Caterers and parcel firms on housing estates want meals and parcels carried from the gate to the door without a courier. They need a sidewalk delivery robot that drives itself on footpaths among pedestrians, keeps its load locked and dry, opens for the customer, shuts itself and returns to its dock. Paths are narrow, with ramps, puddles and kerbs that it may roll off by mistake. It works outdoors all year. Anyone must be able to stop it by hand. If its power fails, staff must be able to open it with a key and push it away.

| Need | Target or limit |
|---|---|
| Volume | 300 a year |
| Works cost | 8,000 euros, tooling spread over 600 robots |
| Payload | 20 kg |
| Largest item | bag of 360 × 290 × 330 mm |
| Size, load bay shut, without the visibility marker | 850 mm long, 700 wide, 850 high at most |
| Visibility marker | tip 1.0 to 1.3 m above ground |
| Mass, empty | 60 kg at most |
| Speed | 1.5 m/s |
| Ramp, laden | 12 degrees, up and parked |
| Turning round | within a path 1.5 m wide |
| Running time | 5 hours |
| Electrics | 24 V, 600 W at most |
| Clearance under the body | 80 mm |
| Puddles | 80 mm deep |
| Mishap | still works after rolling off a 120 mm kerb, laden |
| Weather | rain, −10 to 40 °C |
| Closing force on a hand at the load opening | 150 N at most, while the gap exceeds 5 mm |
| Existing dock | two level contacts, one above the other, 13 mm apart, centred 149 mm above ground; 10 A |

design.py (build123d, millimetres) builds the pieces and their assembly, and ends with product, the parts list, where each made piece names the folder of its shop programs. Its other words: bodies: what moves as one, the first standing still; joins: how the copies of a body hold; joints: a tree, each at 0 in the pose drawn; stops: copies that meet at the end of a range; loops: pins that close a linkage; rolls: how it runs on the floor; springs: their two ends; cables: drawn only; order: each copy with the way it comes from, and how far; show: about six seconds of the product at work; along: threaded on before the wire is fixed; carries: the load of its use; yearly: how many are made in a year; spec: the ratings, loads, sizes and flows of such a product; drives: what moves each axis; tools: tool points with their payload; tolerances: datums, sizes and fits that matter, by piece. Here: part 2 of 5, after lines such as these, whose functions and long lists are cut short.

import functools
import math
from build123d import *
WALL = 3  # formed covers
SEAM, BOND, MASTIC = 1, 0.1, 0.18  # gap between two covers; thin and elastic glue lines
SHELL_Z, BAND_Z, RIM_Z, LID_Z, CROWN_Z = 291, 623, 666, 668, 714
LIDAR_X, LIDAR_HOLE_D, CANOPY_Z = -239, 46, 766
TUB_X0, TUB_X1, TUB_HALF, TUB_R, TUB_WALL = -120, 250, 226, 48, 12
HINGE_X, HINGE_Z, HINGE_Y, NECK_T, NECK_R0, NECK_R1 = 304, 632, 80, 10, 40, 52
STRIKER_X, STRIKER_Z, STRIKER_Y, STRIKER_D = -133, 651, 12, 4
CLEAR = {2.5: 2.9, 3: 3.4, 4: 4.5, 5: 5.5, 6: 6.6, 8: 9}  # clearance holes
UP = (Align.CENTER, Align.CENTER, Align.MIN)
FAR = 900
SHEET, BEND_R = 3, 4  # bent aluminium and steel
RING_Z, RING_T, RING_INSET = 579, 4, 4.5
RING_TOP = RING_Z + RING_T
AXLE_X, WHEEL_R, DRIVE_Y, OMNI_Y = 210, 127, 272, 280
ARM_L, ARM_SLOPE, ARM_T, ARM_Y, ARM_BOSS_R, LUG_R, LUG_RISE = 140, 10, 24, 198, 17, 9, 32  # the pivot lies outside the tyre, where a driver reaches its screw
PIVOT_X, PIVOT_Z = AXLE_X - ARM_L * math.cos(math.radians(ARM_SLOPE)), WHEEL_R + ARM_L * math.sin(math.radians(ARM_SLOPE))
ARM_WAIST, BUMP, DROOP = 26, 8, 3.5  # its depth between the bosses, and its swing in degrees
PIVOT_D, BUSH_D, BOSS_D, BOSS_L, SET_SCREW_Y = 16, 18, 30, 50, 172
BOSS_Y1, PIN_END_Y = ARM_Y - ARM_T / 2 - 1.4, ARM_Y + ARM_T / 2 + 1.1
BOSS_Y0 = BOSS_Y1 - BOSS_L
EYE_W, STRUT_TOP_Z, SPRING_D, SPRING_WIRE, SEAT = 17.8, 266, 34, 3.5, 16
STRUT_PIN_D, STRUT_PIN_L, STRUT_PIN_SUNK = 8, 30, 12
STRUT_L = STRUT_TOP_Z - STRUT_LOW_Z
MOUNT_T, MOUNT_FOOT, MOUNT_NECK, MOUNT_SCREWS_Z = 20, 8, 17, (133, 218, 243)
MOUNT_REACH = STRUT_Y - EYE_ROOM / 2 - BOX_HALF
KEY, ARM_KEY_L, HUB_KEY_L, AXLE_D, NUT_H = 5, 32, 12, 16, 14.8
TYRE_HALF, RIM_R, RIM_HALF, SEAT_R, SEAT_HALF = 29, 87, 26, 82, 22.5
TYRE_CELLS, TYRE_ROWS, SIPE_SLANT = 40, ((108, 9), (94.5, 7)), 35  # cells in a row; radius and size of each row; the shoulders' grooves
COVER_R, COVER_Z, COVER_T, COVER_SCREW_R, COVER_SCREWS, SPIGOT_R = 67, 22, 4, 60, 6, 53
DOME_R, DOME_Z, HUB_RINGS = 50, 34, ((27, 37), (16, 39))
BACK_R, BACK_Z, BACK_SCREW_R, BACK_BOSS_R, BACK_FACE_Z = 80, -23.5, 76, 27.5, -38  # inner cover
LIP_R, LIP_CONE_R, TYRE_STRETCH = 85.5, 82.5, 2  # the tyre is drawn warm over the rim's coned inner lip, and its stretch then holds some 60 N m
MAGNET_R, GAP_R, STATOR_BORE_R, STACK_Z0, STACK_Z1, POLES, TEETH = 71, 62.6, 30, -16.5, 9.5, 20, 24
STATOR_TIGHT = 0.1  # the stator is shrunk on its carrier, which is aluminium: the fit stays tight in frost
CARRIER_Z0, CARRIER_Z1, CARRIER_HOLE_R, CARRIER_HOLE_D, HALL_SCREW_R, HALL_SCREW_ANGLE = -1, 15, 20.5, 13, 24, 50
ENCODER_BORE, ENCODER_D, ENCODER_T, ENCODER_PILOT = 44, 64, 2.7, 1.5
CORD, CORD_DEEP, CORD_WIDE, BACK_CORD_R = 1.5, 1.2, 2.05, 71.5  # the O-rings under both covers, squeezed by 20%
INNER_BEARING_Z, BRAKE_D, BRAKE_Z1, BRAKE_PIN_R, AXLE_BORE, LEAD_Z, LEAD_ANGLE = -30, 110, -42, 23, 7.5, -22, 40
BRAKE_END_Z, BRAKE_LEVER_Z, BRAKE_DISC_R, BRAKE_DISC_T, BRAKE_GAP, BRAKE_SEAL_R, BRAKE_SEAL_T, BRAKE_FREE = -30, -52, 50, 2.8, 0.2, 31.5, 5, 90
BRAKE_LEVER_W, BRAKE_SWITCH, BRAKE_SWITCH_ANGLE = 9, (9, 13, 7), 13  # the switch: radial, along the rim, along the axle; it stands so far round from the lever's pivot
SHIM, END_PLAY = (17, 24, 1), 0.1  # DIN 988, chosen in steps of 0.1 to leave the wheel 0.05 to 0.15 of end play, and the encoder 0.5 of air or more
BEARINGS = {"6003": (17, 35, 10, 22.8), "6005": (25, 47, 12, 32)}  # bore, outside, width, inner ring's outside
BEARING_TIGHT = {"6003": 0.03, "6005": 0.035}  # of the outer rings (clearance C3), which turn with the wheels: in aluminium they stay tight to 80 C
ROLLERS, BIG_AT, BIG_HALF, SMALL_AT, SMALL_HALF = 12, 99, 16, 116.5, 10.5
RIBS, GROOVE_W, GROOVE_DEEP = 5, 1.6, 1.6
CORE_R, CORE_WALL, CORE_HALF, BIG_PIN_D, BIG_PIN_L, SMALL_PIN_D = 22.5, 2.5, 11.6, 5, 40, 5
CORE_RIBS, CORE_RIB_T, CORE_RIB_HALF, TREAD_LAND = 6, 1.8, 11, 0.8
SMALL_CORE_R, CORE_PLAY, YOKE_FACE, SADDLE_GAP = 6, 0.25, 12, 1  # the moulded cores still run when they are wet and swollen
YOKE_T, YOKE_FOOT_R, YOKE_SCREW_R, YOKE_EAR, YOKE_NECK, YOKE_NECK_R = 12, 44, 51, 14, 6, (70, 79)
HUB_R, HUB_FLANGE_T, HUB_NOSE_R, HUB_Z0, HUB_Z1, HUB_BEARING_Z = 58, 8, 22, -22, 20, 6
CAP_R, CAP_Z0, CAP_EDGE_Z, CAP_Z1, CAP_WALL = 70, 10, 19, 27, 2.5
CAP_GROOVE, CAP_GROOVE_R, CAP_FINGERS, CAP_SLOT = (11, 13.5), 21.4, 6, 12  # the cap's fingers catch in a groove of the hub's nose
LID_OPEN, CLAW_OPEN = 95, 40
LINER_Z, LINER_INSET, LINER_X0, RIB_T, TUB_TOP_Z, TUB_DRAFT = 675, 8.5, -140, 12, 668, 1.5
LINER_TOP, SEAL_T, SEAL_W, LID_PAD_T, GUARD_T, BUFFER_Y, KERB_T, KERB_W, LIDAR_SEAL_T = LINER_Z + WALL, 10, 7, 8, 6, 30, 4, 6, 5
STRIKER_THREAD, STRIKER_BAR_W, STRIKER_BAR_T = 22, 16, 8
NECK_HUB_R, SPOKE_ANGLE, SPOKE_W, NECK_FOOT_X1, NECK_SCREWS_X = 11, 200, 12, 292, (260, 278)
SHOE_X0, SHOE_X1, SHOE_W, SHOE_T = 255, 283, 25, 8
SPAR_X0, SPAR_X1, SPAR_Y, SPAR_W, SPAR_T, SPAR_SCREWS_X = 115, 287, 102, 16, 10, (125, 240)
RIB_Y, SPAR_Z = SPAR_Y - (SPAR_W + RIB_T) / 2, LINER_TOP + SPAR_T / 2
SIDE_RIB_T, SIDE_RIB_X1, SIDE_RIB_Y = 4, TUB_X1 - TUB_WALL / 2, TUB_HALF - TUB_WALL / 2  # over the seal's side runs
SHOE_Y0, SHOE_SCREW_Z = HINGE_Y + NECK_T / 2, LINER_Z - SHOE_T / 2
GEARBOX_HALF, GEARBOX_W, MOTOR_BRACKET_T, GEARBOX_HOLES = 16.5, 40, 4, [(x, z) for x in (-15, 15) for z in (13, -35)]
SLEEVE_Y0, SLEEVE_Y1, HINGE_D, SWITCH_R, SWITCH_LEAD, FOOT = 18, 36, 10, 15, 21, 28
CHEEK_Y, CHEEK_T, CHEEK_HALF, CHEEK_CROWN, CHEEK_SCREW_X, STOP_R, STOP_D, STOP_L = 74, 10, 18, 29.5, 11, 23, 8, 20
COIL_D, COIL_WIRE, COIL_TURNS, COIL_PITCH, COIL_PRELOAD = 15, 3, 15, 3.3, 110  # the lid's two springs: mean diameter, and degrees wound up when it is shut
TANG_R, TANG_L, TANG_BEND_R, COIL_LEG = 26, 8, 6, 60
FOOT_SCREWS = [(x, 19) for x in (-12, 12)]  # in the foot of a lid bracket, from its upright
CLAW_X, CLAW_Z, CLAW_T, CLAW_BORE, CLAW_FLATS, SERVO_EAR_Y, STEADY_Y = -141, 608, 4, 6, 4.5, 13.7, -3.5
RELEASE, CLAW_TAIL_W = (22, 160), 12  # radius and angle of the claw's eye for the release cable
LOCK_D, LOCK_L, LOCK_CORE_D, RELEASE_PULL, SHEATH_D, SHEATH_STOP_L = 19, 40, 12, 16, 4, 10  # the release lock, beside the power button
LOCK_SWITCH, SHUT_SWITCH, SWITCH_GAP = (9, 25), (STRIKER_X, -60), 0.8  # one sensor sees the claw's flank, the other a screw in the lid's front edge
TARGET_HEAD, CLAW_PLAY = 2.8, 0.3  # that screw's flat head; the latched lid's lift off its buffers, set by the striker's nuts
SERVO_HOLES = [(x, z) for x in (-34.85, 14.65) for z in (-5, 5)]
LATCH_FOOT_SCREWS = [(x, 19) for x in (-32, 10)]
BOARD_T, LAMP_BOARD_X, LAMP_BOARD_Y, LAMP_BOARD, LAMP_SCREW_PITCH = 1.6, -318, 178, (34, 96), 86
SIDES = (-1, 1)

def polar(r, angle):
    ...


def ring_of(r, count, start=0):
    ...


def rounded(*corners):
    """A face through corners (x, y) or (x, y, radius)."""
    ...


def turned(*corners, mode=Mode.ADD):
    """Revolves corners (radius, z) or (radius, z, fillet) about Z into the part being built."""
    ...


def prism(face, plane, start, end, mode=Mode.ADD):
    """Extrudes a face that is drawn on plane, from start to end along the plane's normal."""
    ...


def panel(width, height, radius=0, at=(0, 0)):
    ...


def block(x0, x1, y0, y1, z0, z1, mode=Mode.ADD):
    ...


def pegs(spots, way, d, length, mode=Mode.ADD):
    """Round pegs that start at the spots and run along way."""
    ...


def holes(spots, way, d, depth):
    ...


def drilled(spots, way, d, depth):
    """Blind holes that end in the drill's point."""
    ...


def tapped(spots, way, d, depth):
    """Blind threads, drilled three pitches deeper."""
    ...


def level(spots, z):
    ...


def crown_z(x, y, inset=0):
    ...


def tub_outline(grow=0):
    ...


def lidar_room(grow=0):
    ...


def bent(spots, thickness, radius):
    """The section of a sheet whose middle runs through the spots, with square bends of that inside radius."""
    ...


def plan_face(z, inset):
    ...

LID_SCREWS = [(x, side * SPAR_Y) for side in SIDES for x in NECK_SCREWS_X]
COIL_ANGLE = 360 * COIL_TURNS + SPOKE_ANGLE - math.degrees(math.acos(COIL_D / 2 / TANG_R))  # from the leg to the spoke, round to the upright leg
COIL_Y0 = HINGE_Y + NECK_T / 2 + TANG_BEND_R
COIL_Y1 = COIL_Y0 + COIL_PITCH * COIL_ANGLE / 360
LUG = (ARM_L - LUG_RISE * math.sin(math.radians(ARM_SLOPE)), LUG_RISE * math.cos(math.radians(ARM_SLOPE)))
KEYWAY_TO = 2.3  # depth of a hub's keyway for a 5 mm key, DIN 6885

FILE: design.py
def arm_outline():
    with BuildSketch() as face:
        with Locations((0, 0), (ARM_L, 0)):
            Circle(ARM_BOSS_R)
        with Locations((ARM_L / 2, 0)):
            Rectangle(ARM_L, ARM_WAIST)
        with Locations((LUG[0], LUG[1] / 2)):
            SlotCenterToCenter(LUG[1], 2 * LUG_R, rotation=90)
        fillet([v for v in face.vertices() if ARM_WAIST / 2 - 0.01 < abs(v.Y) < ARM_BOSS_R - 0.01], 9)
    return face.face()


def make_arm():
    """Front left and rear right: x runs from the pivot to the axle, and the strut lies at the +z face. A kerb twists it with 95 MPa."""
    with BuildPart() as part:
        prism(arm_outline(), Plane.XY, -ARM_T / 2, ARM_T / 2)
        for spot, d in (((0, 0), BUSH_D), ((ARM_L, 0), AXLE_D), (LUG, 6)):
            holes(level([spot], -ARM_T), (0, 0, 1), d, 2 * ARM_T)
        chamfer([e for e in part.edges().filter_by(GeomType.CIRCLE) if e.is_closed and e.radius > 5], 0.5)
        holes(level([LUG], ARM_T / 2), (0, 0, -1), STRUT_PIN_D, STRUT_PIN_SUNK)
        block(ARM_L, ARM_L + AXLE_D / 2 + KEYWAY_TO, -KEY / 2, KEY / 2, -ARM_T, ARM_T, Mode.SUBTRACT)
    return part.part


def make_mirrored_arm():
    return mirror(make_arm(), Plane.XY)


SHAFT_R = PIVOT_D / 2 - 0.03  # before plating
PIVOT_PIN = [(0, BOSS_Y0), (SHAFT_R - 0.8, BOSS_Y0), (SHAFT_R, BOSS_Y0 + 0.8), (SHAFT_R, PIN_END_Y - 0.8), (SHAFT_R - 0.8, PIN_END_Y), (0, PIN_END_Y)]


def make_pivot_pin():
    """A drop from a 150 mm kerb bends it with 156 N m: 390 MPa, against a yield of 650. It is bonded in its boss, set to the arm's width by a gauge."""
    with BuildPart() as part:
        turned(*PIVOT_PIN)
        tapped([(0, 0, PIN_END_Y)], (0, 0, -1), 8, 18)
    return part.part


def mount_outline():
    """x is the height over the floor, and y the reach from the box's side: the foot clears the motor's lead, and the neck the spring."""
    foot, chin, top = MOUNT_SCREWS_Z[0] - 10, STRUT_TOP_Z - 9, STRUT_TOP_Z + 10
    return rounded((foot, 0), (top - BEND_R - 1, 0), (top, BEND_R + 1), (top, MOUNT_REACH, 1), (chin, MOUNT_REACH, 1), (chin, MOUNT_NECK, 6.5), (foot + 20, MOUNT_FOOT, 20), (foot, MOUNT_FOOT, 2))


def make_strut_mount():
    """Screwed to the box's side from floor to flange: the strut's 1.66 kN off a kerb go into that wall."""
    with BuildPart() as part:
        prism(mount_outline(), Plane.XY, -MOUNT_T / 2, MOUNT_T / 2)
        holes([(z, 0, 0) for z in (*MOUNT_SCREWS_Z, STRUT_TOP_Z)], (0, 1, 0), 6, MOUNT_REACH)
        holes([(STRUT_TOP_Z, MOUNT_REACH, 0)], (0, -1, 0), STRUT_PIN_D, STRUT_PIN_SUNK)
    return part.part


def strut_stroke(angle):
    """How much shorter the strut is when the arm has risen by the angle."""
    x, z = polar(math.hypot(*LUG), math.degrees(math.atan2(LUG[1], LUG[0])) - ARM_SLOPE + angle)
    return STRUT_L - math.hypot(PIVOT_X + x - AXLE_X, PIVOT_Z + z - STRUT_TOP_Z)


TUBE_END, TUBE_CAP = -62, 3


def strut_eye(z):
    pegs([(0, -EYE_W / 2, z)], (0, 1, 0), 18, EYE_W)
    holes([(0, -EYE_W, z)], (0, 1, 0), STRUT_PIN_D + 0.05, 2 * EYE_W)


def make_strut_tube():
    """z = 0 is the upper eye."""
    with BuildPart() as part:
        turned((0, -7), (6, -7), (6, 3 - SEAT), (SPRING_D / 2 + 1, 3 - SEAT), (SPRING_D / 2 + 1, -SEAT), (11, -SEAT), (11, TUBE_END), (4.03, TUBE_END), (4.03, TUBE_END + TUBE_CAP), (8, TUBE_END + TUBE_CAP), (8, -20), (0, -20))
        strut_eye(0)
    return part.part


def make_strut_rod():
    """Its buffer meets the tube at full bump, and its piston the tube's cap at full droop."""
    piston, buffer, seat = TUBE_END + TUBE_CAP - strut_stroke(-DROOP), TUBE_END - strut_stroke(BUMP), SEAT - STRUT_L
    with BuildPart() as part:
        turned((0, piston + 6), (7.97, piston + 6), (7.97, piston), (4, piston), (4, buffer), (10, buffer), (10, seat), (SPRING_D / 2 + 1, seat), (SPRING_D / 2 + 1, seat - 3), (6, seat - 3), (6, 7 - STRUT_L), (0, 7 - STRUT_L))
        strut_eye(-STRUT_L)
    return part.part


def make_strut_spring():
    """The coil's envelope."""
    return tube(SPRING_D - 2 * SPRING_WIRE, SPRING_D, 0, STRUT_L - 2 * SEAT)


# ---------------------------------------------------------------- drive wheel
def tyre_section():
    shoulder, bead = (117, TYRE_HALF - 3), SEAT_R - TYRE_STRETCH
    with BuildSketch() as face:
        with BuildLine():
            Polyline((RIM_R, -RIM_HALF), (RIM_R, -SEAT_HALF), (bead, -SEAT_HALF), (bead, SEAT_HALF), (RIM_R, SEAT_HALF), (RIM_R, RIM_HALF))
            for side in SIDES:
                ThreePointArc((RIM_R, side * RIM_HALF), (102, side * TYRE_HALF), (shoulder[0], side * shoulder[1]))
            ThreePointArc(shoulder, (WHEEL_R, 0), (shoulder[0], -shoulder[1]))
        make_face()
        fillet(face.vertices().group_by(Axis.X)[-1], 8)
        with Locations((WHEEL_R, -5), (WHEEL_R, 5)):
            Rectangle(5, 2, mode=Mode.SUBTRACT)
    return face.face()


def tyre_cells():
    """Two staggered rows of holes that make the airless tyre give; drafted from the middle."""
    return [Solid.make_cone(d / 2 - 0.4, d / 2 + 0.1, TYRE_HALF + 1, Plane((x, y, 0), z_dir=(0, 0, side))) for row, (r, d) in enumerate(TYRE_ROWS)
            for x, y in ring_of(r, TYRE_CELLS, row * 180 / TYRE_CELLS) for side in SIDES]


def make_tyre():
    with BuildPart() as part:
        revolve(Plane.XZ * tyre_section(), Axis.Z)
        add(tyre_cells(), mode=Mode.SUBTRACT)
        notches = []
        for side in SIDES:
            notch = Solid.extrude(Plane.XZ.offset(-1.8) * rounded((122.5, side * 10), (132, side * 10), (132, side * 31), (112, side * 31)), (0, -3.6, 0))
            notch = notch.rotate(Axis((122.5, 0, 0), (0, 0, 1)), SIPE_SLANT)
            notches += [notch.rotate(Axis.Z, 360 * (k + 0.5) / TYRE_CELLS) for k in range(TYRE_CELLS)]
        add(notches, mode=Mode.SUBTRACT)
    return part.part


MAGNET_Z0, MAGNET_Z1, WEB_Z = STACK_Z0 - 1, STACK_Z1 + 1, COVER_Z - 6
RIM = [(SPIGOT_R, WEB_Z), (COVER_SCREW_R - 3.5, WEB_Z), (COVER_SCREW_R - 3.5, MAGNET_Z1), (MAGNET_R, MAGNET_Z1), (MAGNET_R, BACK_Z + CORD_DEEP + 0.5), (MAGNET_R + 0.5, BACK_Z + CORD_DEEP),
       (MAGNET_R + CORD_WIDE, BACK_Z + CORD_DEEP), (MAGNET_R + CORD_WIDE, BACK_Z), (BACK_R, BACK_Z), (BACK_R, 0.5 - RIM_HALF),
       (BACK_R + 0.5, -RIM_HALF), (LIP_CONE_R, -RIM_HALF), (LIP_R, -SEAT_HALF - 1), (LIP_R, -SEAT_HALF), (SEAT_R, -SEAT_HALF), (SEAT_R, SEAT_HALF), (RIM_R, SEAT_HALF), (RIM_R, RIM_HALF, 1.5), (BACK_R, RIM_HALF, 3),
       (BACK_R - 6, COVER_Z, 3), (SPIGOT_R + CORD_WIDE, COVER_Z), (SPIGOT_R + CORD_WIDE, COVER_Z - CORD_DEEP), (SPIGOT_R, COVER_Z - CORD_DEEP)]


def make_rim():
    """Both covers' threads are blind, and lie outside the O-rings."""
    with BuildPart() as part:
        turned(*RIM)
        tapped(level(ring_of(COVER_SCREW_R, COVER_SCREWS), COVER_Z), (0, 0, -1), 4, 7.2)
        tapped(level(ring_of(BACK_SCREW_R, COVER_SCREWS), BACK_Z), (0, 0, 1), 4, 10)
    return part.part


OUTER_SEAT_R, OUTER_FLOOR_Z = (BEARINGS["6003"][1] - BEARING_TIGHT["6003"]) / 2, COVER_Z + BEARINGS["6003"][2]
OUTER_COVER = [(0, OUTER_FLOOR_Z + 1), (14, OUTER_FLOOR_Z + 1), (14, OUTER_FLOOR_Z), (OUTER_SEAT_R, OUTER_FLOOR_Z), (OUTER_SEAT_R, COVER_Z + 0.5), (OUTER_SEAT_R + 0.5, COVER_Z),
               (ENCODER_D / 2 + 0.02, COVER_Z), (ENCODER_D / 2 + 0.02, COVER_Z - ENCODER_PILOT + 0.3), (ENCODER_D / 2 + 0.32, COVER_Z - ENCODER_PILOT), (SPIGOT_R - 6, COVER_Z - ENCODER_PILOT),
               (SPIGOT_R - 5, COVER_Z - 3.5), (SPIGOT_R - 0.53, COVER_Z - 3.5), (SPIGOT_R - 0.03, COVER_Z - 3), (SPIGOT_R - 0.03, COVER_Z), (COVER_R, COVER_Z), (COVER_R, COVER_Z + COVER_T, 1),
               (DOME_R + 1, COVER_Z + COVER_T, 1), (DOME_R, DOME_Z, 5), (HUB_RINGS[0][0], DOME_Z), (*HUB_RINGS[0], 2), (HUB_RINGS[1][0], HUB_RINGS[0][1]), (*HUB_RINGS[1], 1.5), (0, HUB_RINGS[1][1])]


def make_outer_cover():
    """A recess centres the encoder ring, which only counts: the cover may go on in any of its six positions."""
    with BuildPart() as part:
        turned(*OUTER_COVER)
        holes(level(ring_of(COVER_SCREW_R, COVER_SCREWS), COVER_Z), (0, 0, 1), CLEAR[4], COVER_T)
    return part.part


SEAL_R, INNER_SEAT_R, COLLAR_Z0 = 17.5, (BEARINGS["6005"][1] - BEARING_TIGHT["6005"]) / 2, INNER_BEARING_Z + BEARINGS["6005"][2]
INNER_COVER = [(SEAL_R, INNER_BEARING_Z), (SEAL_R, BACK_FACE_Z + 0.6), (SEAL_R + 0.3, BACK_FACE_Z), (BACK_BOSS_R, BACK_FACE_Z, 1), (BACK_BOSS_R, BACK_Z - COVER_T, 1.5), (BACK_R - 0.03, BACK_Z - COVER_T, 1),
               (BACK_R - 0.03, BACK_Z - 0.6), (BACK_R - 0.63, BACK_Z), (INNER_SEAT_R + 3, BACK_Z, 1), (INNER_SEAT_R + 3, COLLAR_Z0), (INNER_SEAT_R + 0.5, COLLAR_Z0), (INNER_SEAT_R, COLLAR_Z0 - 0.5), (INNER_SEAT_R, INNER_BEARING_Z)]


def make_inner_cover():
    with BuildPart() as part:
        turned(*INNER_COVER)
        holes(level(ring_of(BACK_SCREW_R, COVER_SCREWS), BACK_Z), (0, 0, -1), CLEAR[4], COVER_T)
        drilled(level(ring_of(BRAKE_PIN_R, 3), BACK_FACE_Z), (0, 0, 1), 5, 5)  # the brake disc's drive pins
    return part.part


def arm_faces(wheel_y):
    """The arm's inner and outer face, in a wheel's z."""
    return ARM_Y - ARM_T / 2 - wheel_y, ARM_Y + ARM_T / 2 - wheel_y


def threaded_end(wheel_y):
    """An axle's inner end: M16 x 1.5, a relief, and the seat in the arm."""
    face, r = arm_faces(wheel_y)[0], AXLE_D / 2
    end = face - NUT_H - 1.7
    return [(r - 1.2, end), (r, end + 1.2), (r, face + 1), (r - 1.1, face + 1), (r - 1.1, face + 4), (r - 0.02, face + 4)]


AXLE_END_Z = threaded_end(DRIVE_Y)[0][1]
SHIM_Z = COVER_Z - END_PLAY - SHIM[2]  # the collar holds the wheel against a pull outward, and the shim on this shoulder against a push inward
JOURNAL_R, COLLAR_R, COLLAR_Z1 = BEARINGS["6005"][0] / 2, 14.5, COLLAR_Z0 + 5
# The nut, tightened to 60 N m, draws arm and brake against a shoulder of 200 mm2: 95 MPa.
AXLE = [(AXLE_BORE / 2, AXLE_END_Z), *threaded_end(DRIVE_Y), (AXLE_D / 2 - 0.02, BRAKE_Z1), (JOURNAL_R - 0.6, BRAKE_Z1), (JOURNAL_R, BRAKE_Z1 + 1.5), (JOURNAL_R, COLLAR_Z0), (COLLAR_R, COLLAR_Z0),
        (COLLAR_R, COLLAR_Z1), (JOURNAL_R, COLLAR_Z1), (JOURNAL_R, CARRIER_Z0), (10.015, CARRIER_Z0), (10.015, CARRIER_Z1), (9.8, CARRIER_Z1 + 2), (9.8, SHIM_Z), (8.5, SHIM_Z),
        (8.5, OUTER_FLOOR_Z - 1), (8, OUTER_FLOOR_Z - 0.5), (0, OUTER_FLOOR_Z - 0.5),
        (0, LEAD_Z + 0.3 * AXLE_BORE), (AXLE_BORE / 2, LEAD_Z)]
KEYSEATS = [(AXLE_D / 2, arm_faces(DRIVE_Y)[0] + 8 + ARM_KEY_L / 2, ARM_KEY_L), (10, (CARRIER_Z0 + CARRIER_Z1) / 2, HUB_KEY_L)]  # shaft radius, middle, length
KEY_DEEP = 3
LEAD_WAY = Vector(-math.sin(math.radians(LEAD_ANGLE)), 0, math.cos(math.radians(LEAD_ANGLE)))


def keyseat(middle, length):
    with BuildSketch() as face:
        with Locations((0, middle)):
            SlotOverall(length, KEY, rotation=90)
    return face.face()

def make_motor_axle():
    """Hollow, with a slanted way for the motor's lead."""
    with BuildPart() as part:
        turned(*AXLE)
        for r, middle, length in KEYSEATS:
            prism(keyseat(middle, length), Plane.YZ, r - KEY_DEEP, r + 1, Mode.SUBTRACT)
        drilled([Vector(0, 0, LEAD_Z) + LEAD_WAY * 26], -LEAD_WAY, AXLE_BORE - 0.5, 26)
    return part.part


STATOR_SEAT_R, CARRIER_R = STATOR_BORE_R + STATOR_TIGHT / 2, STATOR_BORE_R + 3
CARRIER = [(10, CARRIER_Z0 + 0.6), (10.6, CARRIER_Z0), (STATOR_BORE_R - 3, CARRIER_Z0), (STATOR_BORE_R - 3, STACK_Z0), (STATOR_BORE_R - 0.5, STACK_Z0), (STATOR_SEAT_R, STACK_Z0 + 1),
           (STATOR_SEAT_R, STACK_Z1), (CARRIER_R, STACK_Z1), (CARRIER_R, CARRIER_Z1), (10, CARRIER_Z1)]
HALL_SCREWS = [polar(HALL_SCREW_R, 180 + k * HALL_SCREW_ANGLE) for k in (-1, 1)]


def make_stator_carrier():
    with BuildPart() as part:
        turned(*CARRIER)
        block(0, 10 + KEYWAY_TO, -KEY / 2, KEY / 2, CARRIER_Z0, CARRIER_Z1, Mode.SUBTRACT)
        holes(level(ring_of(CARRIER_HOLE_R, 3, 60), CARRIER_Z1), (0, 0, -1), CARRIER_HOLE_D, CARRIER_Z1 - CARRIER_Z0)
        tapped(level(HALL_SCREWS, CARRIER_Z1), (0, 0, -1), 3, 7)
    return part.part


def make_stator():
    """Its three Hall latches lie in its slots and read the rotor's own magnets, so no part needs clocking."""
    with BuildPart() as part:
        turned((STATOR_BORE_R + 0.5, STACK_Z1), (STATOR_BORE_R, STACK_Z1 - 0.5), (STATOR_BORE_R, STACK_Z0), (GAP_R, STACK_Z0), (GAP_R, STACK_Z1))
        with BuildSketch(Plane.XY.offset(STACK_Z0)):
            with PolarLocations(GAP_R - 1, TEETH, 180 / TEETH):
                Rectangle(6, 2.5)
        extrude(amount=STACK_Z1 - STACK_Z0, mode=Mode.SUBTRACT)
        coil = Solid.extrude(Plane.YZ.offset(38) * panel(9.4, STACK_Z1 - STACK_Z0 + 10, 4, (0, (STACK_Z0 + STACK_Z1) / 2)), (17, 0, 0))
        add([coil.rotate(Axis.Z, 360 * k / TEETH) for k in range(TEETH)])
    return part.part


def make_magnet_ring():
    with BuildPart() as part:
        turned((GAP_R + 0.6, MAGNET_Z0), (MAGNET_R - 0.03, MAGNET_Z0), (MAGNET_R - 0.03, MAGNET_Z1 - 0.6), (MAGNET_R - 0.63, MAGNET_Z1), (GAP_R + 0.6, MAGNET_Z1))
        with BuildSketch(Plane.XY.offset(MAGNET_Z0)):
            with PolarLocations(GAP_R, POLES):
                Rectangle(8, 1.5)
        extrude(amount=MAGNET_Z1 - MAGNET_Z0, mode=Mode.SUBTRACT)
    return part.part


def hall_outline():
    inner, outer, span = 15, 44, 66
    with BuildSketch() as face:
        with BuildLine():
            inside, outside = (ThreePointArc(polar(r, 180 - span), (-r, 0), polar(r, 180 + span)) for r in (inner, outer))
            Line(inside @ 0, outside @ 0)
            Line(inside @ 1, outside @ 1)
        make_face()
    return face.face()


def bare_board(face, screws):
    with BuildPart() as part:
        prism(face, Plane.XY, 0, BOARD_T)
        holes(level(screws, 0), (0, 0, 1), 3.2, BOARD_T)
    return part.part


def make_hall_board():
    return bare_board(hall_outline(), HALL_SCREWS)


def make_encoder_head():
    with BuildPart() as part:
        block(19, 32, -8, 8, CARRIER_Z1, CARRIER_Z1 + 3.5)
    return part.part


def make_brake_body():
    """Magnet, armature and counter plate in one closed housing, which sets its own air gap and keeps the springs' push inside."""
    z0, plate, seat = arm_faces(DRIVE_Y)[1], BRAKE_Z1 + BRAKE_DISC_T + 2 * BRAKE_GAP, BRAKE_END_Z - BRAKE_SEAL_T
    with BuildPart() as part:
        turned((AXLE_D / 2, z0), (BRAKE_D / 2, z0, 2), (BRAKE_D / 2, BRAKE_END_Z, 2), (BRAKE_SEAL_R, BRAKE_END_Z), (BRAKE_SEAL_R, seat), (BACK_BOSS_R + 1, seat), (BACK_BOSS_R + 1, plate),
               (BRAKE_DISC_R + 1, plate), (BRAKE_DISC_R + 1, BRAKE_Z1), (AXLE_D / 2 + 0.6, BRAKE_Z1), (AXLE_D / 2, BRAKE_Z1 - 0.6))
        block(0, AXLE_D / 2 + KEYWAY_TO, -KEY / 2, KEY / 2, z0, BRAKE_Z1, Mode.SUBTRACT)
        holes([(BRAKE_D / 2, 0, BRAKE_LEVER_Z)], (-1, 0, 0), 8.05, 8)
    return part.part


def make_brake_disc():
    """Floats on its three pins, 1 mm off the wheel's cover."""
    z0 = BRAKE_Z1 + BRAKE_GAP
    with BuildPart() as part:
        add(tube(2 * SEAL_R + 2, 2 * BRAKE_DISC_R, z0, z0 + BRAKE_DISC_T))
        pegs(level(ring_of(BRAKE_PIN_R, 3), z0 + BRAKE_DISC_T), (0, 0, 1), 4.9, 5)
    return part.part


def make_brake_lever():
    """A quarter turn lifts the armature, and its cam stays over centre: the robot can then be pushed. z = 0 lies on the brake's rim."""
    with BuildPart() as part:
        turned((0, -8), (4, -8), (4, 0.5), (6, 0.5), (6, 7, 1), (0, 7))
        prism(panel(44, BRAKE_LEVER_W, 4, (22, 0)), Plane.XY, 3, 6)
    return part.part


def make_brake_switch():
    """Sealed microswitch on the brake's rim. Only a lever that lies home presses it, and lets the contactor close; z = 0 is the lever's edge."""
    high, long, deep = BRAKE_SWITCH
    with BuildPart() as part:
        block(BRAKE_D / 2 - 1, BRAKE_D / 2 + high, -long / 2, long / 2, 1, 1 + deep)
        holes([(0, 0, 0)], (0, 0, 1), BRAKE_D, 2 * deep)
        pegs([(BRAKE_D / 2 + 6, 0, 0)], (0, 0, 1), 2.5, 1)
    return part.part


def make_shaft_seal():
    r = JOURNAL_R
    with BuildPart() as part:
        turned((r + 1.5, 0), (SEAL_R + 0.04, 0), (SEAL_R + 0.04, 6.3), (SEAL_R - 0.5, 7), (SEAL_R - 1.2, 7), (SEAL_R - 1.2, 2), (r + 2.2, 2), (r + 2.2, 6.5), (r + 1.5, 6.5), (r, 5), (r + 1.4, 2))
    return part.part


def make_brake_seal():
    """Runs on the inner cover's boss, and keeps water and grit off the linings."""
    r, outside, top = BACK_BOSS_R, BRAKE_SEAL_R + 0.04, BRAKE_SEAL_T
    with BuildPart() as part:
        turned((outside - 1.2, 0), (outside - 0.5, 0), (outside, 0.7), (outside, top), (r + 1.2, top), (r, top - 3), (r + 0.8, top - 3.5), (r + 1.8, top - 1.2), (outside - 1.2, top - 1.2))
    return part.part


# ---------------------------------------------------------------- omni wheel
HALF_STEP = 180 / ROLLERS


def barrel(axis_r, z):
    """A roller's radius at z: together the rollers fill the wheel's circle."""
    return math.sqrt(WHEEL_R**2 - z**2) - axis_r


CORE_END_R = CORE_R - 0.3


def make_roller_tread():
    """Its ends are coned like the gap between two rollers, and pass the yoke's neck by 1.4."""
    edge, land = (BIG_HALF - out * math.tan(math.radians(HALF_STEP)) for out in (barrel(BIG_AT, BIG_HALF) - CORE_END_R, TREAD_LAND))
    with BuildPart() as part:
        with BuildSketch(Plane.XZ):
            with BuildLine():
                top = (barrel(BIG_AT, edge), edge)
                half = [top, (CORE_END_R + TREAD_LAND, land), (CORE_R - (CORE_R - CORE_END_R) * land / BIG_HALF, land)]
                Polyline(*half, (CORE_R, 0), *[(r, -z) for r, z in half[::-1]])
                ThreePointArc(top, (barrel(BIG_AT, 0), 0), (top[0], -edge))
            make_face()
            grooves = [edge * (2 * k / RIBS - 1) for k in range(1, RIBS)]
            with Locations(*[(barrel(BIG_AT, z), z) for z in grooves]):
                SlotOverall(2 * GROOVE_DEEP, GROOVE_W, mode=Mode.SUBTRACT)
        revolve(axis=Axis.Z)
    return part.part


def make_roller_core():
    """A ribbed spool with hollow ends, into which the yokes reach."""
    bore, hub, rim, web = (BIG_PIN_D + CORE_PLAY) / 2, BIG_PIN_D / 2 + CORE_WALL, CORE_END_R - CORE_WALL, 1.5
    half = [(CORE_END_R, BIG_HALF), (rim + 0.3, BIG_HALF), (rim, web, 1), (hub + 0.2, web, 1), (hub, CORE_HALF), (bore + 0.11, CORE_HALF)]
    with BuildPart() as part:
        turned((CORE_R, 0), *half, (bore, 0), *[(c[0], -c[1], *c[2:]) for c in half[::-1]])
        with BuildSketch():
            with PolarLocations((hub + rim) / 2, CORE_RIBS):
                Rectangle(rim - hub + 2, CORE_RIB_T)
        extrude(amount=CORE_RIB_HALF, both=True, taper=1)
        flanks = part.faces().filter_by(GeomType.PLANE).filter_by(lambda face: abs(face.normal_at().Z) < 0.1)
        fillet(flanks.edges().filter_by_position(Axis.Z, 0.1 - CORE_RIB_HALF, CORE_RIB_HALF - 0.1), CORE_RIB_T / 3)
    return part.part


SMALL_END_R, SMALL_TREAD_HALF = SMALL_CORE_R - 0.15, SMALL_HALF - 0.2  # only the core's hub meets the yoke


def make_small_core():
    """A sleeve, drafted from its middle."""
    bore = (SMALL_PIN_D + CORE_PLAY) / 2
    half = [(SMALL_END_R, SMALL_TREAD_HALF), (SMALL_END_R - 1, SMALL_TREAD_HALF), (SMALL_END_R - 1.2, SMALL_HALF), (bore + 0.1, SMALL_HALF)]
    with BuildPart() as part:
        turned((SMALL_CORE_R, 0), *half, (bore, 0), *[(c[0], -c[1], *c[2:]) for c in half[::-1]])
    return part.part


def make_small_roller():
    edge = SMALL_TREAD_HALF - 1.5
    end = barrel(SMALL_AT, edge)
    with BuildPart() as part:
        with BuildSketch(Plane.XZ):
            with BuildLine():
                half = [(end, edge), (end - 1.5, SMALL_TREAD_HALF), (SMALL_END_R, SMALL_TREAD_HALF)]
                Polyline(*half, (SMALL_CORE_R, 0), *[(r, -z) for r, z in half[::-1]])
                ThreePointArc(half[0], (barrel(SMALL_AT, 0), 0), (end, -edge))
            make_face()
        revolve(axis=Axis.Z)
    return part.part


def beside_roller(along, out):
    """In a yoke's plane (x radial): the point that lies so far along and outside the next large roller's axis."""
    (cx, cy), (c, s) = polar(BIG_AT + out, HALF_STEP), polar(1, HALF_STEP)
    return cx + along * s, cy - along * c


def yoke_outline():
    saddle = 2 * SMALL_AT - WHEEL_R - SADDLE_GAP
    wedge = lambda r: (r, r * math.tan(math.radians(HALF_STEP)) - 0.1)
    side = [wedge(YOKE_FOOT_R), (*wedge(HUB_R), 1), (YOKE_NECK_R[0], YOKE_NECK / 2, 6), (YOKE_NECK_R[1], YOKE_NECK / 2, 10), (84, 4.6, 8), (*beside_roller(YOKE_FACE, -5), 0.5), (*beside_roller(YOKE_FACE, 4), 0.5),
            (saddle + 2.5, YOKE_EAR, 6), (SMALL_AT + 4.5, YOKE_EAR, 1), (SMALL_AT + 4.5, SMALL_HALF + 0.3, 1), (saddle, SMALL_HALF + 0.3, 3.2)]
    return rounded(*side, *[(c[0], -c[1], *c[2:]) for c in side[::-1]])


def make_yoke():
    """Carries one small roller, and one end of each large roller beside it. A kerb's 1.53 kN on a roller's end give 180 MPa in its neck."""
    with BuildPart() as part:
        prism(yoke_outline(), Plane.XY, -YOKE_T / 2, YOKE_T / 2)
        holes([(YOKE_SCREW_R, 0, -YOKE_T)], (0, 0, 1), CLEAR[5], 2 * YOKE_T)
        holes([(SMALL_AT, -2 * YOKE_EAR, 0)], (0, 1, 0), SMALL_PIN_D + 0.05, 4 * YOKE_EAR)
        (x, y), (c, s) = beside_roller(YOKE_FACE - 0.2, 0), polar(1, HALF_STEP)
        for side in SIDES:
            drilled([(x, side * y, 0)], (s, -side * c, 0), BIG_PIN_D + 0.05, BIG_PIN_L / 2 - YOKE_FACE + 0.4)
    return part.part


FLANGE_Z1 = -YOKE_T / 2
OMNI_HUB = [(OUTER_SEAT_R + 0.5, HUB_Z0), (24, HUB_Z0, 1), (24, FLANGE_Z1 - HUB_FLANGE_T, 2), (HUB_R, FLANGE_Z1 - HUB_FLANGE_T, 0.5), (HUB_R, FLANGE_Z1), (YOKE_FOOT_R - 0.03, FLANGE_Z1), (YOKE_FOOT_R - 0.03, -1),
            (YOKE_FOOT_R - 1, 0), (HUB_NOSE_R + 3, 0, 2), (HUB_NOSE_R + 3, CAP_Z0), (HUB_NOSE_R, CAP_Z0), (HUB_NOSE_R, CAP_GROOVE[0]), (CAP_GROOVE_R, CAP_GROOVE[0]),
            (CAP_GROOVE_R, CAP_GROOVE[1]), (HUB_NOSE_R, CAP_GROOVE[1]), (HUB_NOSE_R, HUB_Z1 - 2), (HUB_NOSE_R - 0.8, HUB_Z1), (OUTER_SEAT_R + 0.5, HUB_Z1), (OUTER_SEAT_R, HUB_Z1 - 0.5),
            (OUTER_SEAT_R, HUB_BEARING_Z), (15, HUB_BEARING_Z), (15, HUB_Z0 + 10), (OUTER_SEAT_R, HUB_Z0 + 10), (OUTER_SEAT_R, HUB_Z0 + 0.5)]


def make_omni_hub():
    with BuildPart() as part:
        turned(*OMNI_HUB)
        holes(level(ring_of(YOKE_SCREW_R, ROLLERS), FLANGE_Z1), (0, 0, -1), 5, HUB_FLANGE_T)
    return part.part


CIRCLIP_Z = HUB_BEARING_Z + BEARINGS["6003"][2]
STUB_AXLE = [(0, threaded_end(OMNI_Y)[0][1]), *threaded_end(OMNI_Y), (AXLE_D / 2 - 0.02, arm_faces(OMNI_Y)[1]), (11, arm_faces(OMNI_Y)[1]), (11, HUB_Z0), (8.5, HUB_Z0), (8.5, CIRCLIP_Z), (8.1, CIRCLIP_Z),
             (8.1, CIRCLIP_Z + 1.1), (8.5, CIRCLIP_Z + 1.1), (8.5, HUB_Z1 - 1), (8, HUB_Z1 - 0.5), (0, HUB_Z1 - 0.5)]


def make_stub_axle():
    with BuildPart() as part:
        turned(*STUB_AXLE)
    return part.part


def cap_dome(inset=0):
    r, edge, top = CAP_R - inset, CAP_EDGE_Z - inset, CAP_Z1 - inset
    with BuildSketch() as section:
        with BuildLine():
            Polyline((0, top), (0, CAP_Z0), (r, CAP_Z0), (r - 0.5, edge))
            TangentArc((0, top), (r - 0.5, edge), tangent=(1, 0))
        make_face()
        fillet(section.vertices().sort_by(Axis.X)[-2], 4 - inset)
    return section.face()


def cap_section():
    """The bead has a ramp on both sides: the cap goes on with 60 N, and comes off with 150 N."""
    floor, bead, edge = CAP_Z1 - CAP_WALL, CAP_GROOVE_R + 0.1, CAP_GROOVE[1]
    with BuildSketch() as section:
        add(cap_dome())
        add(cap_dome(CAP_WALL), mode=Mode.SUBTRACT)
        add(rounded((HUB_NOSE_R + 0.4, CAP_Z0), (HUB_NOSE_R + 1.4, CAP_Z0), (HUB_NOSE_R + 1.55, floor), (HUB_NOSE_R - 0.04, floor), (HUB_NOSE_R + 0.07, edge), (bead, edge - 0.6), (bead, edge - 1.3)))
        fillet([v for v in section.vertices() if abs(v.X - HUB_NOSE_R) < 3 and v.Y > HUB_Z1], 0.7)
    return section.face()


def make_hub_cap():
    with BuildPart() as part:
        revolve(Plane.XZ * cap_section(), Axis.Z)
        top, sections = HUB_Z1 + 2.5, []
        for r in (HUB_NOSE_R - 4, HUB_NOSE_R + 4):  # the slots' walls are radial
            half = CAP_SLOT / 2 * r / HUB_NOSE_R
            sections.append((Plane.YZ.offset(r) * rounded((-half - 0.3, CAP_Z0 - 1), (half + 0.3, CAP_Z0 - 1), (half, top, 1), (-half, top, 1))).outer_wire())
        slot = Solid.make_loft(sections, ruled=True)
        add([slot.rotate(Axis.Z, 360 * k / CAP_FINGERS) for k in range(CAP_FINGERS)], mode=Mode.SUBTRACT)
    return part.part


# ---------------------------------------------------------------- lid
def liner_outline():
    return (plan_face(LINER_TOP, LINER_INSET) & panel(FAR, FAR, 0, (LINER_X0 + FAR / 2, 0))).face()


def make_lid_liner():
    with BuildPart() as part:
        prism(liner_outline(), Plane.XY, LINER_Z, LINER_TOP)
        holes(level(LID_SCREWS, LINER_Z), (0, 0, 1), CLEAR[5], WALL)
        holes(level([*[(STRIKER_X, side * STRIKER_Y) for side in SIDES], SHUT_SWITCH], LINER_Z), (0, 0, 1), CLEAR[4], WALL)
    return part.part


def rib_outline(x1, y):
    """From the liner's front edge back to x1, and up to the skin's crown at y."""
    x0 = LINER_X0 + 2
    top = lambda x: (x, crown_z(x, y, WALL) - BOND)
    with BuildSketch(Plane.XZ) as outline:
        with BuildLine():
            Polyline(top(x0), (x0, LINER_TOP), (x1, LINER_TOP), top(x1))
            ThreePointArc(top(x0), top((x0 + x1) / 2), top(x1))
        make_face()
    return outline.sketch


def make_lid_rib():
    """Bonded between liner and skin, and screwed to the side of a spar."""
    with BuildPart() as part:
        extrude(rib_outline(NECK_FOOT_X1, RIB_Y + RIB_T / 2), RIB_T / 2, both=True)
        holes([(x, -RIB_T / 2, SPAR_Z) for x in SPAR_SCREWS_X], (0, 1, 0), CLEAR[4], RIB_T)
    return part.part


def make_lid_side_rib():
    """Bonded between liner and skin, so that the liner can't bend away from the seal."""
    with BuildPart() as part:
        extrude(rib_outline(SIDE_RIB_X1, SIDE_RIB_Y + SIDE_RIB_T / 2), SIDE_RIB_T / 2, both=True)
    return part.part


def make_lid_spar():
    """Takes the lid's moment from a shoe to where the rib is deep: a push of 100 N on the open lid gives 110 MPa in it, and 12 in the rib."""
    with BuildPart() as part:
        block(SPAR_X0, SPAR_X1, -SPAR_W / 2, SPAR_W / 2, -SPAR_T / 2, SPAR_T / 2)
        holes([(x, 0, -SPAR_T / 2) for x in NECK_SCREWS_X], (0, 0, 1), CLEAR[5], SPAR_T)
        holes([(x, -SPAR_W / 2, 0) for x in SPAR_SCREWS_X], (0, 1, 0), 4, SPAR_W)
    return part.part


def make_lid_shoe():
    """Under the liner, beside a hinge arm: two screws from the side free the open lid. y = 0 lies on the arm."""
    with BuildPart() as part:
        block(SHOE_X0, SHOE_X1, 0, SHOE_W, -SHOE_T / 2, SHOE_T / 2)
        holes([(x, SPAR_Y - SHOE_Y0, -SHOE_T / 2) for x in NECK_SCREWS_X], (0, 0, 1), 5, SHOE_T)
        tapped([(x, 0, 0) for x in NECK_SCREWS_X], (0, 1, 0), 4, 8)
    return part.part


STRIKER_BAR_HALF = RIB_Y - RIB_T / 2 - 0.5


def make_striker_bar():
    """Carries a pull of 300 N on the latch from the striker to both ribs."""
    with BuildPart() as part:
        Box(STRIKER_BAR_W, 2 * STRIKER_BAR_HALF, STRIKER_BAR_T, align=UP)
        holes([(0, side * STRIKER_Y, 0) for side in SIDES], (0, 0, 1), CLEAR[4], STRIKER_BAR_T)
        holes([(0, SHUT_SWITCH[1], 0)], (0, 0, 1), 4, STRIKER_BAR_T)
    return part.part


def make_lid_seal():
    """Soft half-closed EPDM sponge, squeezed by 30% on the tub's rim: at 3 kPa it asks 7.5 N m, of which the motor gives 6.4 and the balanced lid's weight the rest."""
    with BuildPart() as part:
        prism(tub_outline((SEAL_W - TUB_WALL) / 2), Plane.XY, LINER_Z - SEAL_T, LINER_Z)
        prism(tub_outline(-(SEAL_W + TUB_WALL) / 2), Plane.XY, LINER_Z - SEAL_T, LINER_Z, Mode.SUBTRACT)
    return part.part


def make_lid_pad():
    with BuildPart() as part:
        prism(tub_outline(-TUB_WALL - 5), Plane.XY, LINER_Z - LID_PAD_T, LINER_Z)
    return part.part


TANG = polar(TANG_R, SPOKE_ANGLE)


def neck_outline():
    """About the hinge: hub, spoke, a gooseneck that clears the band's edge, and the foot under the lid."""
    top, toe = LINER_Z - HINGE_Z, NECK_FOOT_X1 - HINGE_X
    with BuildSketch() as face:
        Circle(NECK_R1)
        add(rounded((-NECK_R1, 0), (toe, 0), (toe, top), (-NECK_R1, top)))
        Circle(NECK_R0, mode=Mode.SUBTRACT)
        heel = Vector(*polar(SPOKE_W / 2, SPOKE_ANGLE + 90))
        far = heel + Vector(*polar(2 * NECK_R1, SPOKE_ANGLE))
        add(rounded((heel.X, heel.Y), (far.X, far.Y), (far.X, top), (toe, top), (toe, 0)), mode=Mode.INTERSECT)
        with Locations(polar((NECK_R0 + 3) / 2, SPOKE_ANGLE)):
            Rectangle(NECK_R0 + 3, SPOKE_W, rotation=SPOKE_ANGLE)
        Circle(NECK_HUB_R)
        fillet(face.vertices().sort_by_distance((*polar(NECK_R0, SPOKE_ANGLE - 8), 0))[0], 4)
    return face.face()


def make_hinge_arm():
    with BuildPart() as part:
        prism(neck_outline(), Plane.XZ, -NECK_T / 2, NECK_T / 2)
        holes([(0, -NECK_T, 0)], (0, 1, 0), HINGE_D, 2 * NECK_T)
        holes([(0, 0, NECK_HUB_R + 1)], (0, 0, -1), SPRING_PIN_D, 2 * NECK_HUB_R + 2)
        holes([(x - HINGE_X, -NECK_T / 2, SHOE_SCREW_Z - HINGE_Z) for x in NECK_SCREWS_X], (0, 1, 0), CLEAR[4], NECK_T)
        holes([(TANG[0], -NECK_T / 2, TANG[1])], (0, 1, 0), COIL_WIRE + 0.3, NECK_T)
    return part.part


def make_right_lid_spring():
    """About the hinge, as it sits under the shut lid: its tang stands in the spoke and its leg in the top ring.

    18.5 N mm a degree: the two lift with 4.1 of the lid's 5.2 N m, and with 0.6 when it is open."""
    r, (x, z) = COIL_D / 2, polar(COIL_D / 2, COIL_ANGLE)
    knee = Vector(TANG[0], COIL_Y0, TANG[1])
    tip, coil = knee - (0, TANG_L + TANG_BEND_R, 0), Plane((0, COIL_Y0, 0), x_dir=(x, 0, z), z_dir=(0, 1, 0))
    with BuildPart() as part:
        with BuildLine() as leg:
            FilletPolyline(tip, knee, (x, COIL_Y0, z), radius=TANG_BEND_R)
        with BuildSketch(Plane(tip, z_dir=(0, 1, 0))):
            Circle(COIL_WIRE / 2)
        sweep(path=leg.wire())
        add(coil * tube(COIL_D - COIL_WIRE - 0.1, COIL_D + COIL_WIRE + 0.1, -COIL_WIRE / 2 - 0.05, COIL_Y1 - COIL_Y0 + COIL_WIRE / 2 + 0.05))  # the coils' envelope
        pegs([(r, COIL_Y1, 0)], (0, 0, -1), COIL_WIRE, COIL_LEG)
    return part.part


def make_left_lid_spring():
    return mirror(make_right_lid_spring(), Plane.XZ)


HINGE_END_Y, SLEEVE_SCREW_Y = math.ceil(COIL_Y1 + COIL_WIRE), 26
HINGE_SHAFT = [(4.3, SLEEVE_Y0), (7.5, SLEEVE_Y0), (8, SLEEVE_Y0 + 0.5), (8, SLEEVE_Y1 + 3), (HINGE_D / 2 - 0.02, SLEEVE_Y1 + 3, 0.8), (HINGE_D / 2 - 0.02, HINGE_END_Y - 0.5), (HINGE_D / 2 - 0.52, HINGE_END_Y),
               (1.45, HINGE_END_Y), (0, HINGE_END_Y - 2.5), (0, SLEEVE_Y1 - 0.6), (4, SLEEVE_Y1 - 3), (4, SLEEVE_Y0 + 0.3)]


def make_hinge_shaft():
    """From the gearmotor's shaft to a hinge arm, and on as the spring's arbor; z runs outward, x points up."""
    with BuildPart() as part:
        turned(*HINGE_SHAFT)
        holes([(8, 0, SLEEVE_SCREW_Y)], (-1, 0, 0), 5, 8)
        holes([(HINGE_D, 0, HINGE_Y)], (-1, 0, 0), SPRING_PIN_D, 2 * HINGE_D)
    return part.part


def angle_bracket(face, screws, thickness=SHEET):
    """Stands on z = 0: the upright is face, with its back on y = 0, and the foot points to +y."""
    mid = thickness / 2
    with BuildPart() as part:
        prism(bent([(FOOT, mid), (mid, mid), (mid, 100)], thickness, BEND_R), Plane.YZ, -100, 100)
        prism(face, Plane.XZ, -100, 1, Mode.INTERSECT)
        holes(level(screws, 0), (0, 0, 1), CLEAR[4], thickness)
    return part.part


HINGE_RISE = HINGE_Z - RING_TOP
# The right spoke's edge reaches the sensor 2.5 degrees before the lid is fully open.
OPEN_SWITCH = polar(SWITCH_R, SPOKE_ANGLE - LID_OPEN - SWITCH_LEAD)
LID_STOP = polar(STOP_R, SPOKE_ANGLE - LID_OPEN - math.degrees(math.asin((SPOKE_W + STOP_D) / 2 / STOP_R)))


def make_hinge_cheek():
    """Screwed on the top ring from below. It carries a bush, and the pin on which the open lid's spoke stops."""
    top = HINGE_RISE + CHEEK_CROWN
    with BuildPart() as part:
        prism(rounded((-CHEEK_HALF, 0), (CHEEK_HALF, 0), (CHEEK_HALF, top, 12), (-CHEEK_HALF, top, 12)), Plane.XZ, -CHEEK_T / 2, CHEEK_T / 2)
        for (x, z), d in (((0, 0), HINGE_D + 2), (OPEN_SWITCH, 5), (LID_STOP, STOP_D)):
            holes([(x, -CHEEK_T / 2, HINGE_RISE + z)], (0, 1, 0), d, CHEEK_T)
        tapped([(end * CHEEK_SCREW_X, 0, 0) for end in (-1, 1)], (0, 0, 1), 5, 14)
    return part.part


def make_motor_bracket():
    """Bears the 10 N m at which the gearmotor's clutch slips."""
    half, top = GEARBOX_W / 2 + 1, HINGE_RISE + 19
    with BuildPart() as part:
        add(angle_bracket(rounded((-half, 0), (half, 0), (half, top, 5), (-half, top, 5)), FOOT_SCREWS, MOTOR_BRACKET_T))
        holes([(0, 0, HINGE_RISE)], (0, 1, 0), 18, MOTOR_BRACKET_T)
        holes([(x, 0, HINGE_RISE + z) for x, z in GEARBOX_HOLES], (0, 1, 0), CLEAR[4], MOTOR_BRACKET_T)
    return part.part


def make_lid_gearbox():
    with BuildPart() as part:
        prism(panel(GEARBOX_W, 58, 3, (0, -11)), Plane.XZ, -GEARBOX_HALF, GEARBOX_HALF)
        pegs([(0, -GEARBOX_HALF - 1, 0)], (0, 1, 0), 13, 2 * GEARBOX_HALF + 2)
        pegs([(0, 0, -40)], (0, 0, -1), 31.5, 52)
        holes([(0, -20, 0)], (0, 1, 0), 8.02, 40)
        holes([(x, GEARBOX_HALF, z) for x, z in GEARBOX_HOLES], (0, -1, 0), 4, 6)
    return part.part


def make_lid_output():
    end = GEARBOX_HALF + 15
    with BuildPart() as part:
        pegs([(0, -end, 0)], (0, 1, 0), 7.98, 2 * end)
        for side in SIDES:
            block(-5, 5, side * (end - 12), side * end, 3, 5, Mode.SUBTRACT)
    return part.part


def make_limit_switch():
    with BuildPart() as part:
        pegs([(0, 0, 0)], (0, 0, -1), 5, 24)
    return part.part


STRIKER_BEND_R, STRIKER_TOP_Z = 6, LINER_TOP + STRIKER_BAR_T + 5


def make_striker():
    with BuildPart() as part:
        with BuildLine(Plane.YZ.offset(STRIKER_X)) as path:
            FilletPolyline((-STRIKER_Y, STRIKER_TOP_Z), (-STRIKER_Y, STRIKER_Z), (STRIKER_Y, STRIKER_Z), (STRIKER_Y, STRIKER_TOP_Z), radius=STRIKER_BEND_R)
        with BuildSketch(Plane((STRIKER_X, -STRIKER_Y, STRIKER_TOP_Z))):
            Circle(STRIKER_D / 2)
        sweep(path=path.wire())
    return part.part


def two_flats(play=0):
    with BuildSketch() as face:
        Circle((CLAW_BORE - play) / 2)
        Rectangle(CLAW_FLATS - play, CLAW_BORE, mode=Mode.INTERSECT)
    return face.face()

def make_claw():
    """Its fork is an arc about the pivot, so that a pull on the lid can't turn it; the release cable pulls it open by its tail."""
    bar = Vector(STRIKER_X - CLAW_X, STRIKER_Z - CLAW_Z)
    angle, inner = math.degrees(math.atan2(bar.Y, bar.X)), bar.length + STRIKER_D / 2 + CLAW_PLAY
    tip, root, back, outer, lip = angle - 9, angle + 5, angle + 17, inner + 6.5, inner - STRIKER_D - 4
    with BuildPart() as part:
        with BuildSketch(Plane.XZ):
            with BuildLine():
                Line(polar(inner, root), polar(lip, root))
                RadiusArc(polar(lip, root), polar(lip, tip), lip)
                Polyline(polar(lip, tip), (6, 0), (-6, 0), polar(outer, back))
                RadiusArc(polar(outer, back), polar(outer, tip), outer)
                Polyline(polar(outer, tip), polar(inner + 2, tip - 1), polar(inner, tip + 3))
                RadiusArc(polar(inner, tip + 3), polar(inner, root), -inner)
            make_face()
            Circle(8)
            with Locations(polar(RELEASE[0] / 2, RELEASE[1])):
                SlotCenterToCenter(RELEASE[0], CLAW_TAIL_W, rotation=RELEASE[1])
            with Locations(polar(*RELEASE)):
                Circle(2, mode=Mode.SUBTRACT)
            add(two_flats(), mode=Mode.SUBTRACT)  # drives on the servo's shaft
        extrude(amount=CLAW_T / 2, both=True)
    return part.part


CLAW_RISE = CLAW_Z - RING_TOP


def make_latch_bracket():
    with BuildPart() as part:
        add(angle_bracket(rounded((-41, 0), (20, 0), (20, CLAW_RISE + 18, 3), (-41, CLAW_RISE + 18, 3)), LATCH_FOOT_SCREWS))
        prism(panel(41.6, 21.2, 0.5, (-10.1, CLAW_RISE)), Plane.XZ, -SHEET, 0, Mode.SUBTRACT)
        holes([(x, 0, CLAW_RISE + z) for x, z in SERVO_HOLES], (0, 1, 0), 3, SHEET)
    return part.part


def make_latch_steady():
    """Carries the far end of the claw's pivot, and the lock's sensor; the servo is tightened last, in line with it."""
    top = CLAW_RISE + LOCK_SWITCH[1] + 8
    with BuildPart() as part:
        add(angle_bracket(rounded((-20, 0), (20, 0), (20, top, 8), (-20, top, 8)), FOOT_SCREWS))
        holes([(0, 0, CLAW_RISE)], (0, 1, 0), 4.1, SHEET)
        holes([(-LOCK_SWITCH[0], 0, CLAW_RISE + LOCK_SWITCH[1])], (0, 1, 0), 5, SHEET)
    return part.part


LOCK_FACE, LOCK_FLOOR, LOCK_COLLAR = 2.5, 4 - LOCK_L, 3


def make_release_lock():
    """Its key frees the core, which is then pulled out with the release cable; z = 0 lies on the wall."""
    r, core, step = LOCK_D / 2, LOCK_CORE_D / 2 + 0.05, LOCK_FLOOR + LOCK_COLLAR + RELEASE_PULL
    with BuildPart() as part:
        turned((SHEATH_D / 2, -LOCK_L), (r - 1, -LOCK_L), (r - 1, -18), (r, -17), (r, 0), (r + 2, 0), (r + 2, LOCK_FACE, 1), (core, LOCK_FACE), (core, step), (core + 1, step), (core + 1, LOCK_FLOOR), (SHEATH_D / 2, LOCK_FLOOR))
    return part.part


def make_release_core():
    r, collar = LOCK_CORE_D / 2, LOCK_FLOOR + LOCK_COLLAR
    with BuildPart() as part:
        turned((0, LOCK_FLOOR), (r + 1, LOCK_FLOOR), (r + 1, collar), (r, collar), (r, LOCK_FACE), (0, LOCK_FACE))
        block(-3.5, 3.5, -0.9, 0.9, -12, LOCK_FACE, Mode.SUBTRACT)  # keyway
    return part.part


def make_sheath_stop():
    """The release cable's sheath ends in it; z = 0 lies under the top ring."""
    with BuildPart() as part:
        hexagon(8, -SHEATH_STOP_L, 0)
        pegs([(0, 0, 0)], (0, 0, 1), 6, RING_T)
        holes([(0, 0, -SHEATH_STOP_L)], (0, 0, 1), SHEATH_D + 0.2, SHEATH_STOP_L - 2)
        holes([(0, 0, -2)], (0, 0, 1), 2.5, RING_T + 2)
    return part.part


def make_servo_case():
    with BuildPart() as part:
        prism(panel(40.4, 20, 1, (-10.1, 0)), Plane.XY, -26.7, 10)
        prism(panel(54.5, 18, 1, (-10.1, 0)), Plane.XY, 0, 2.5)
        pegs([(0, 0, 10)], (0, 0, 1), 13, 1.6)
        holes(level(SERVO_HOLES, 0), (0, 0, 1), 4.4, 2.5)
        holes([(0, 0, 4)], (0, 0, 1), 5.95, 8)
    return part.part


def make_servo_output():
    with BuildPart() as part:
        pegs([(0, 0, 4)], (0, 0, 1), 5.9, SERVO_EAR_Y - CLAW_T / 2 - 4)
        prism(two_flats(0.1), Plane.XY, SERVO_EAR_Y - CLAW_T / 2, 15.4)
        holes([(0, 0, 15.4)], (0, 0, -1), 3, 7)
    return part.part


GUARD_TOP = RIM_Z + BOND + GUARD_T


def guard_outline():
    return rounded((-141, -48, 3), (-121.5, -40, 6), (-121.5, 40, 6), (-141, 48, 3))


def make_latch_guard():
    """The black mouth that the striker dives into; the lid shuts on its two buffers."""
    with BuildPart() as part:
        prism(guard_outline(), Plane.XY, RIM_Z + BOND, GUARD_TOP)
        prism(panel(11, 2 * STRIKER_Y + 12, 4, (STRIKER_X, 0)), Plane.XY, RIM_Z, RIM_Z + 2 * GUARD_T, Mode.SUBTRACT)
    return part.part


def kerb_outline(grow):
    """Round the tub, the hinge arms' slots and their shoes."""
    half, back = SHOE_Y0 + SHOE_W + 3 + grow, HINGE_X + 3 + grow
    with BuildSketch() as face:
        add(tub_outline(0.5 + grow))
        add(rounded((0, -half), (back, -half, 4 + grow), (back, half, 4 + grow), (0, half)))
    return face.face()


def make_tub_kerb():
    """The raised edge of the cargo opening: rain from the lid's seams runs off outside it. The latch guard closes it in front."""
    with BuildPart() as part:
        with BuildSketch(Plane.XY.offset(RIM_Z + BOND)):
            add(kerb_outline(KERB_W))
            add(kerb_outline(0), mode=Mode.SUBTRACT)
            add(guard_outline(), mode=Mode.SUBTRACT)
            add(panel(20, 78, 0, (TUB_X0, 0)), mode=Mode.SUBTRACT)
        extrude(amount=KERB_T)
    return part.part


# ---------------------------------------------------------------- sensors and lamps
def make_rain_kerb():
    """Keeps the water that runs over the band's top out of the front bay."""
    with BuildPart() as part:
        prism(lidar_room(KERB_W), Plane.XY, RIM_Z + BOND, RIM_Z + BOND + KERB_T)
        prism(lidar_room(), Plane.XY, RIM_Z, RIM_Z + 2 * KERB_T, Mode.SUBTRACT)
    return part.part


def make_lidar_seal():
    """Sponge, squeezed by 27% between the deck and the lidar's shoulder; z = 0 is its top."""
    return tube(LIDAR_HOLE_D, LIDAR_HOLE_D + 16, -LIDAR_SEAL_T, 0)
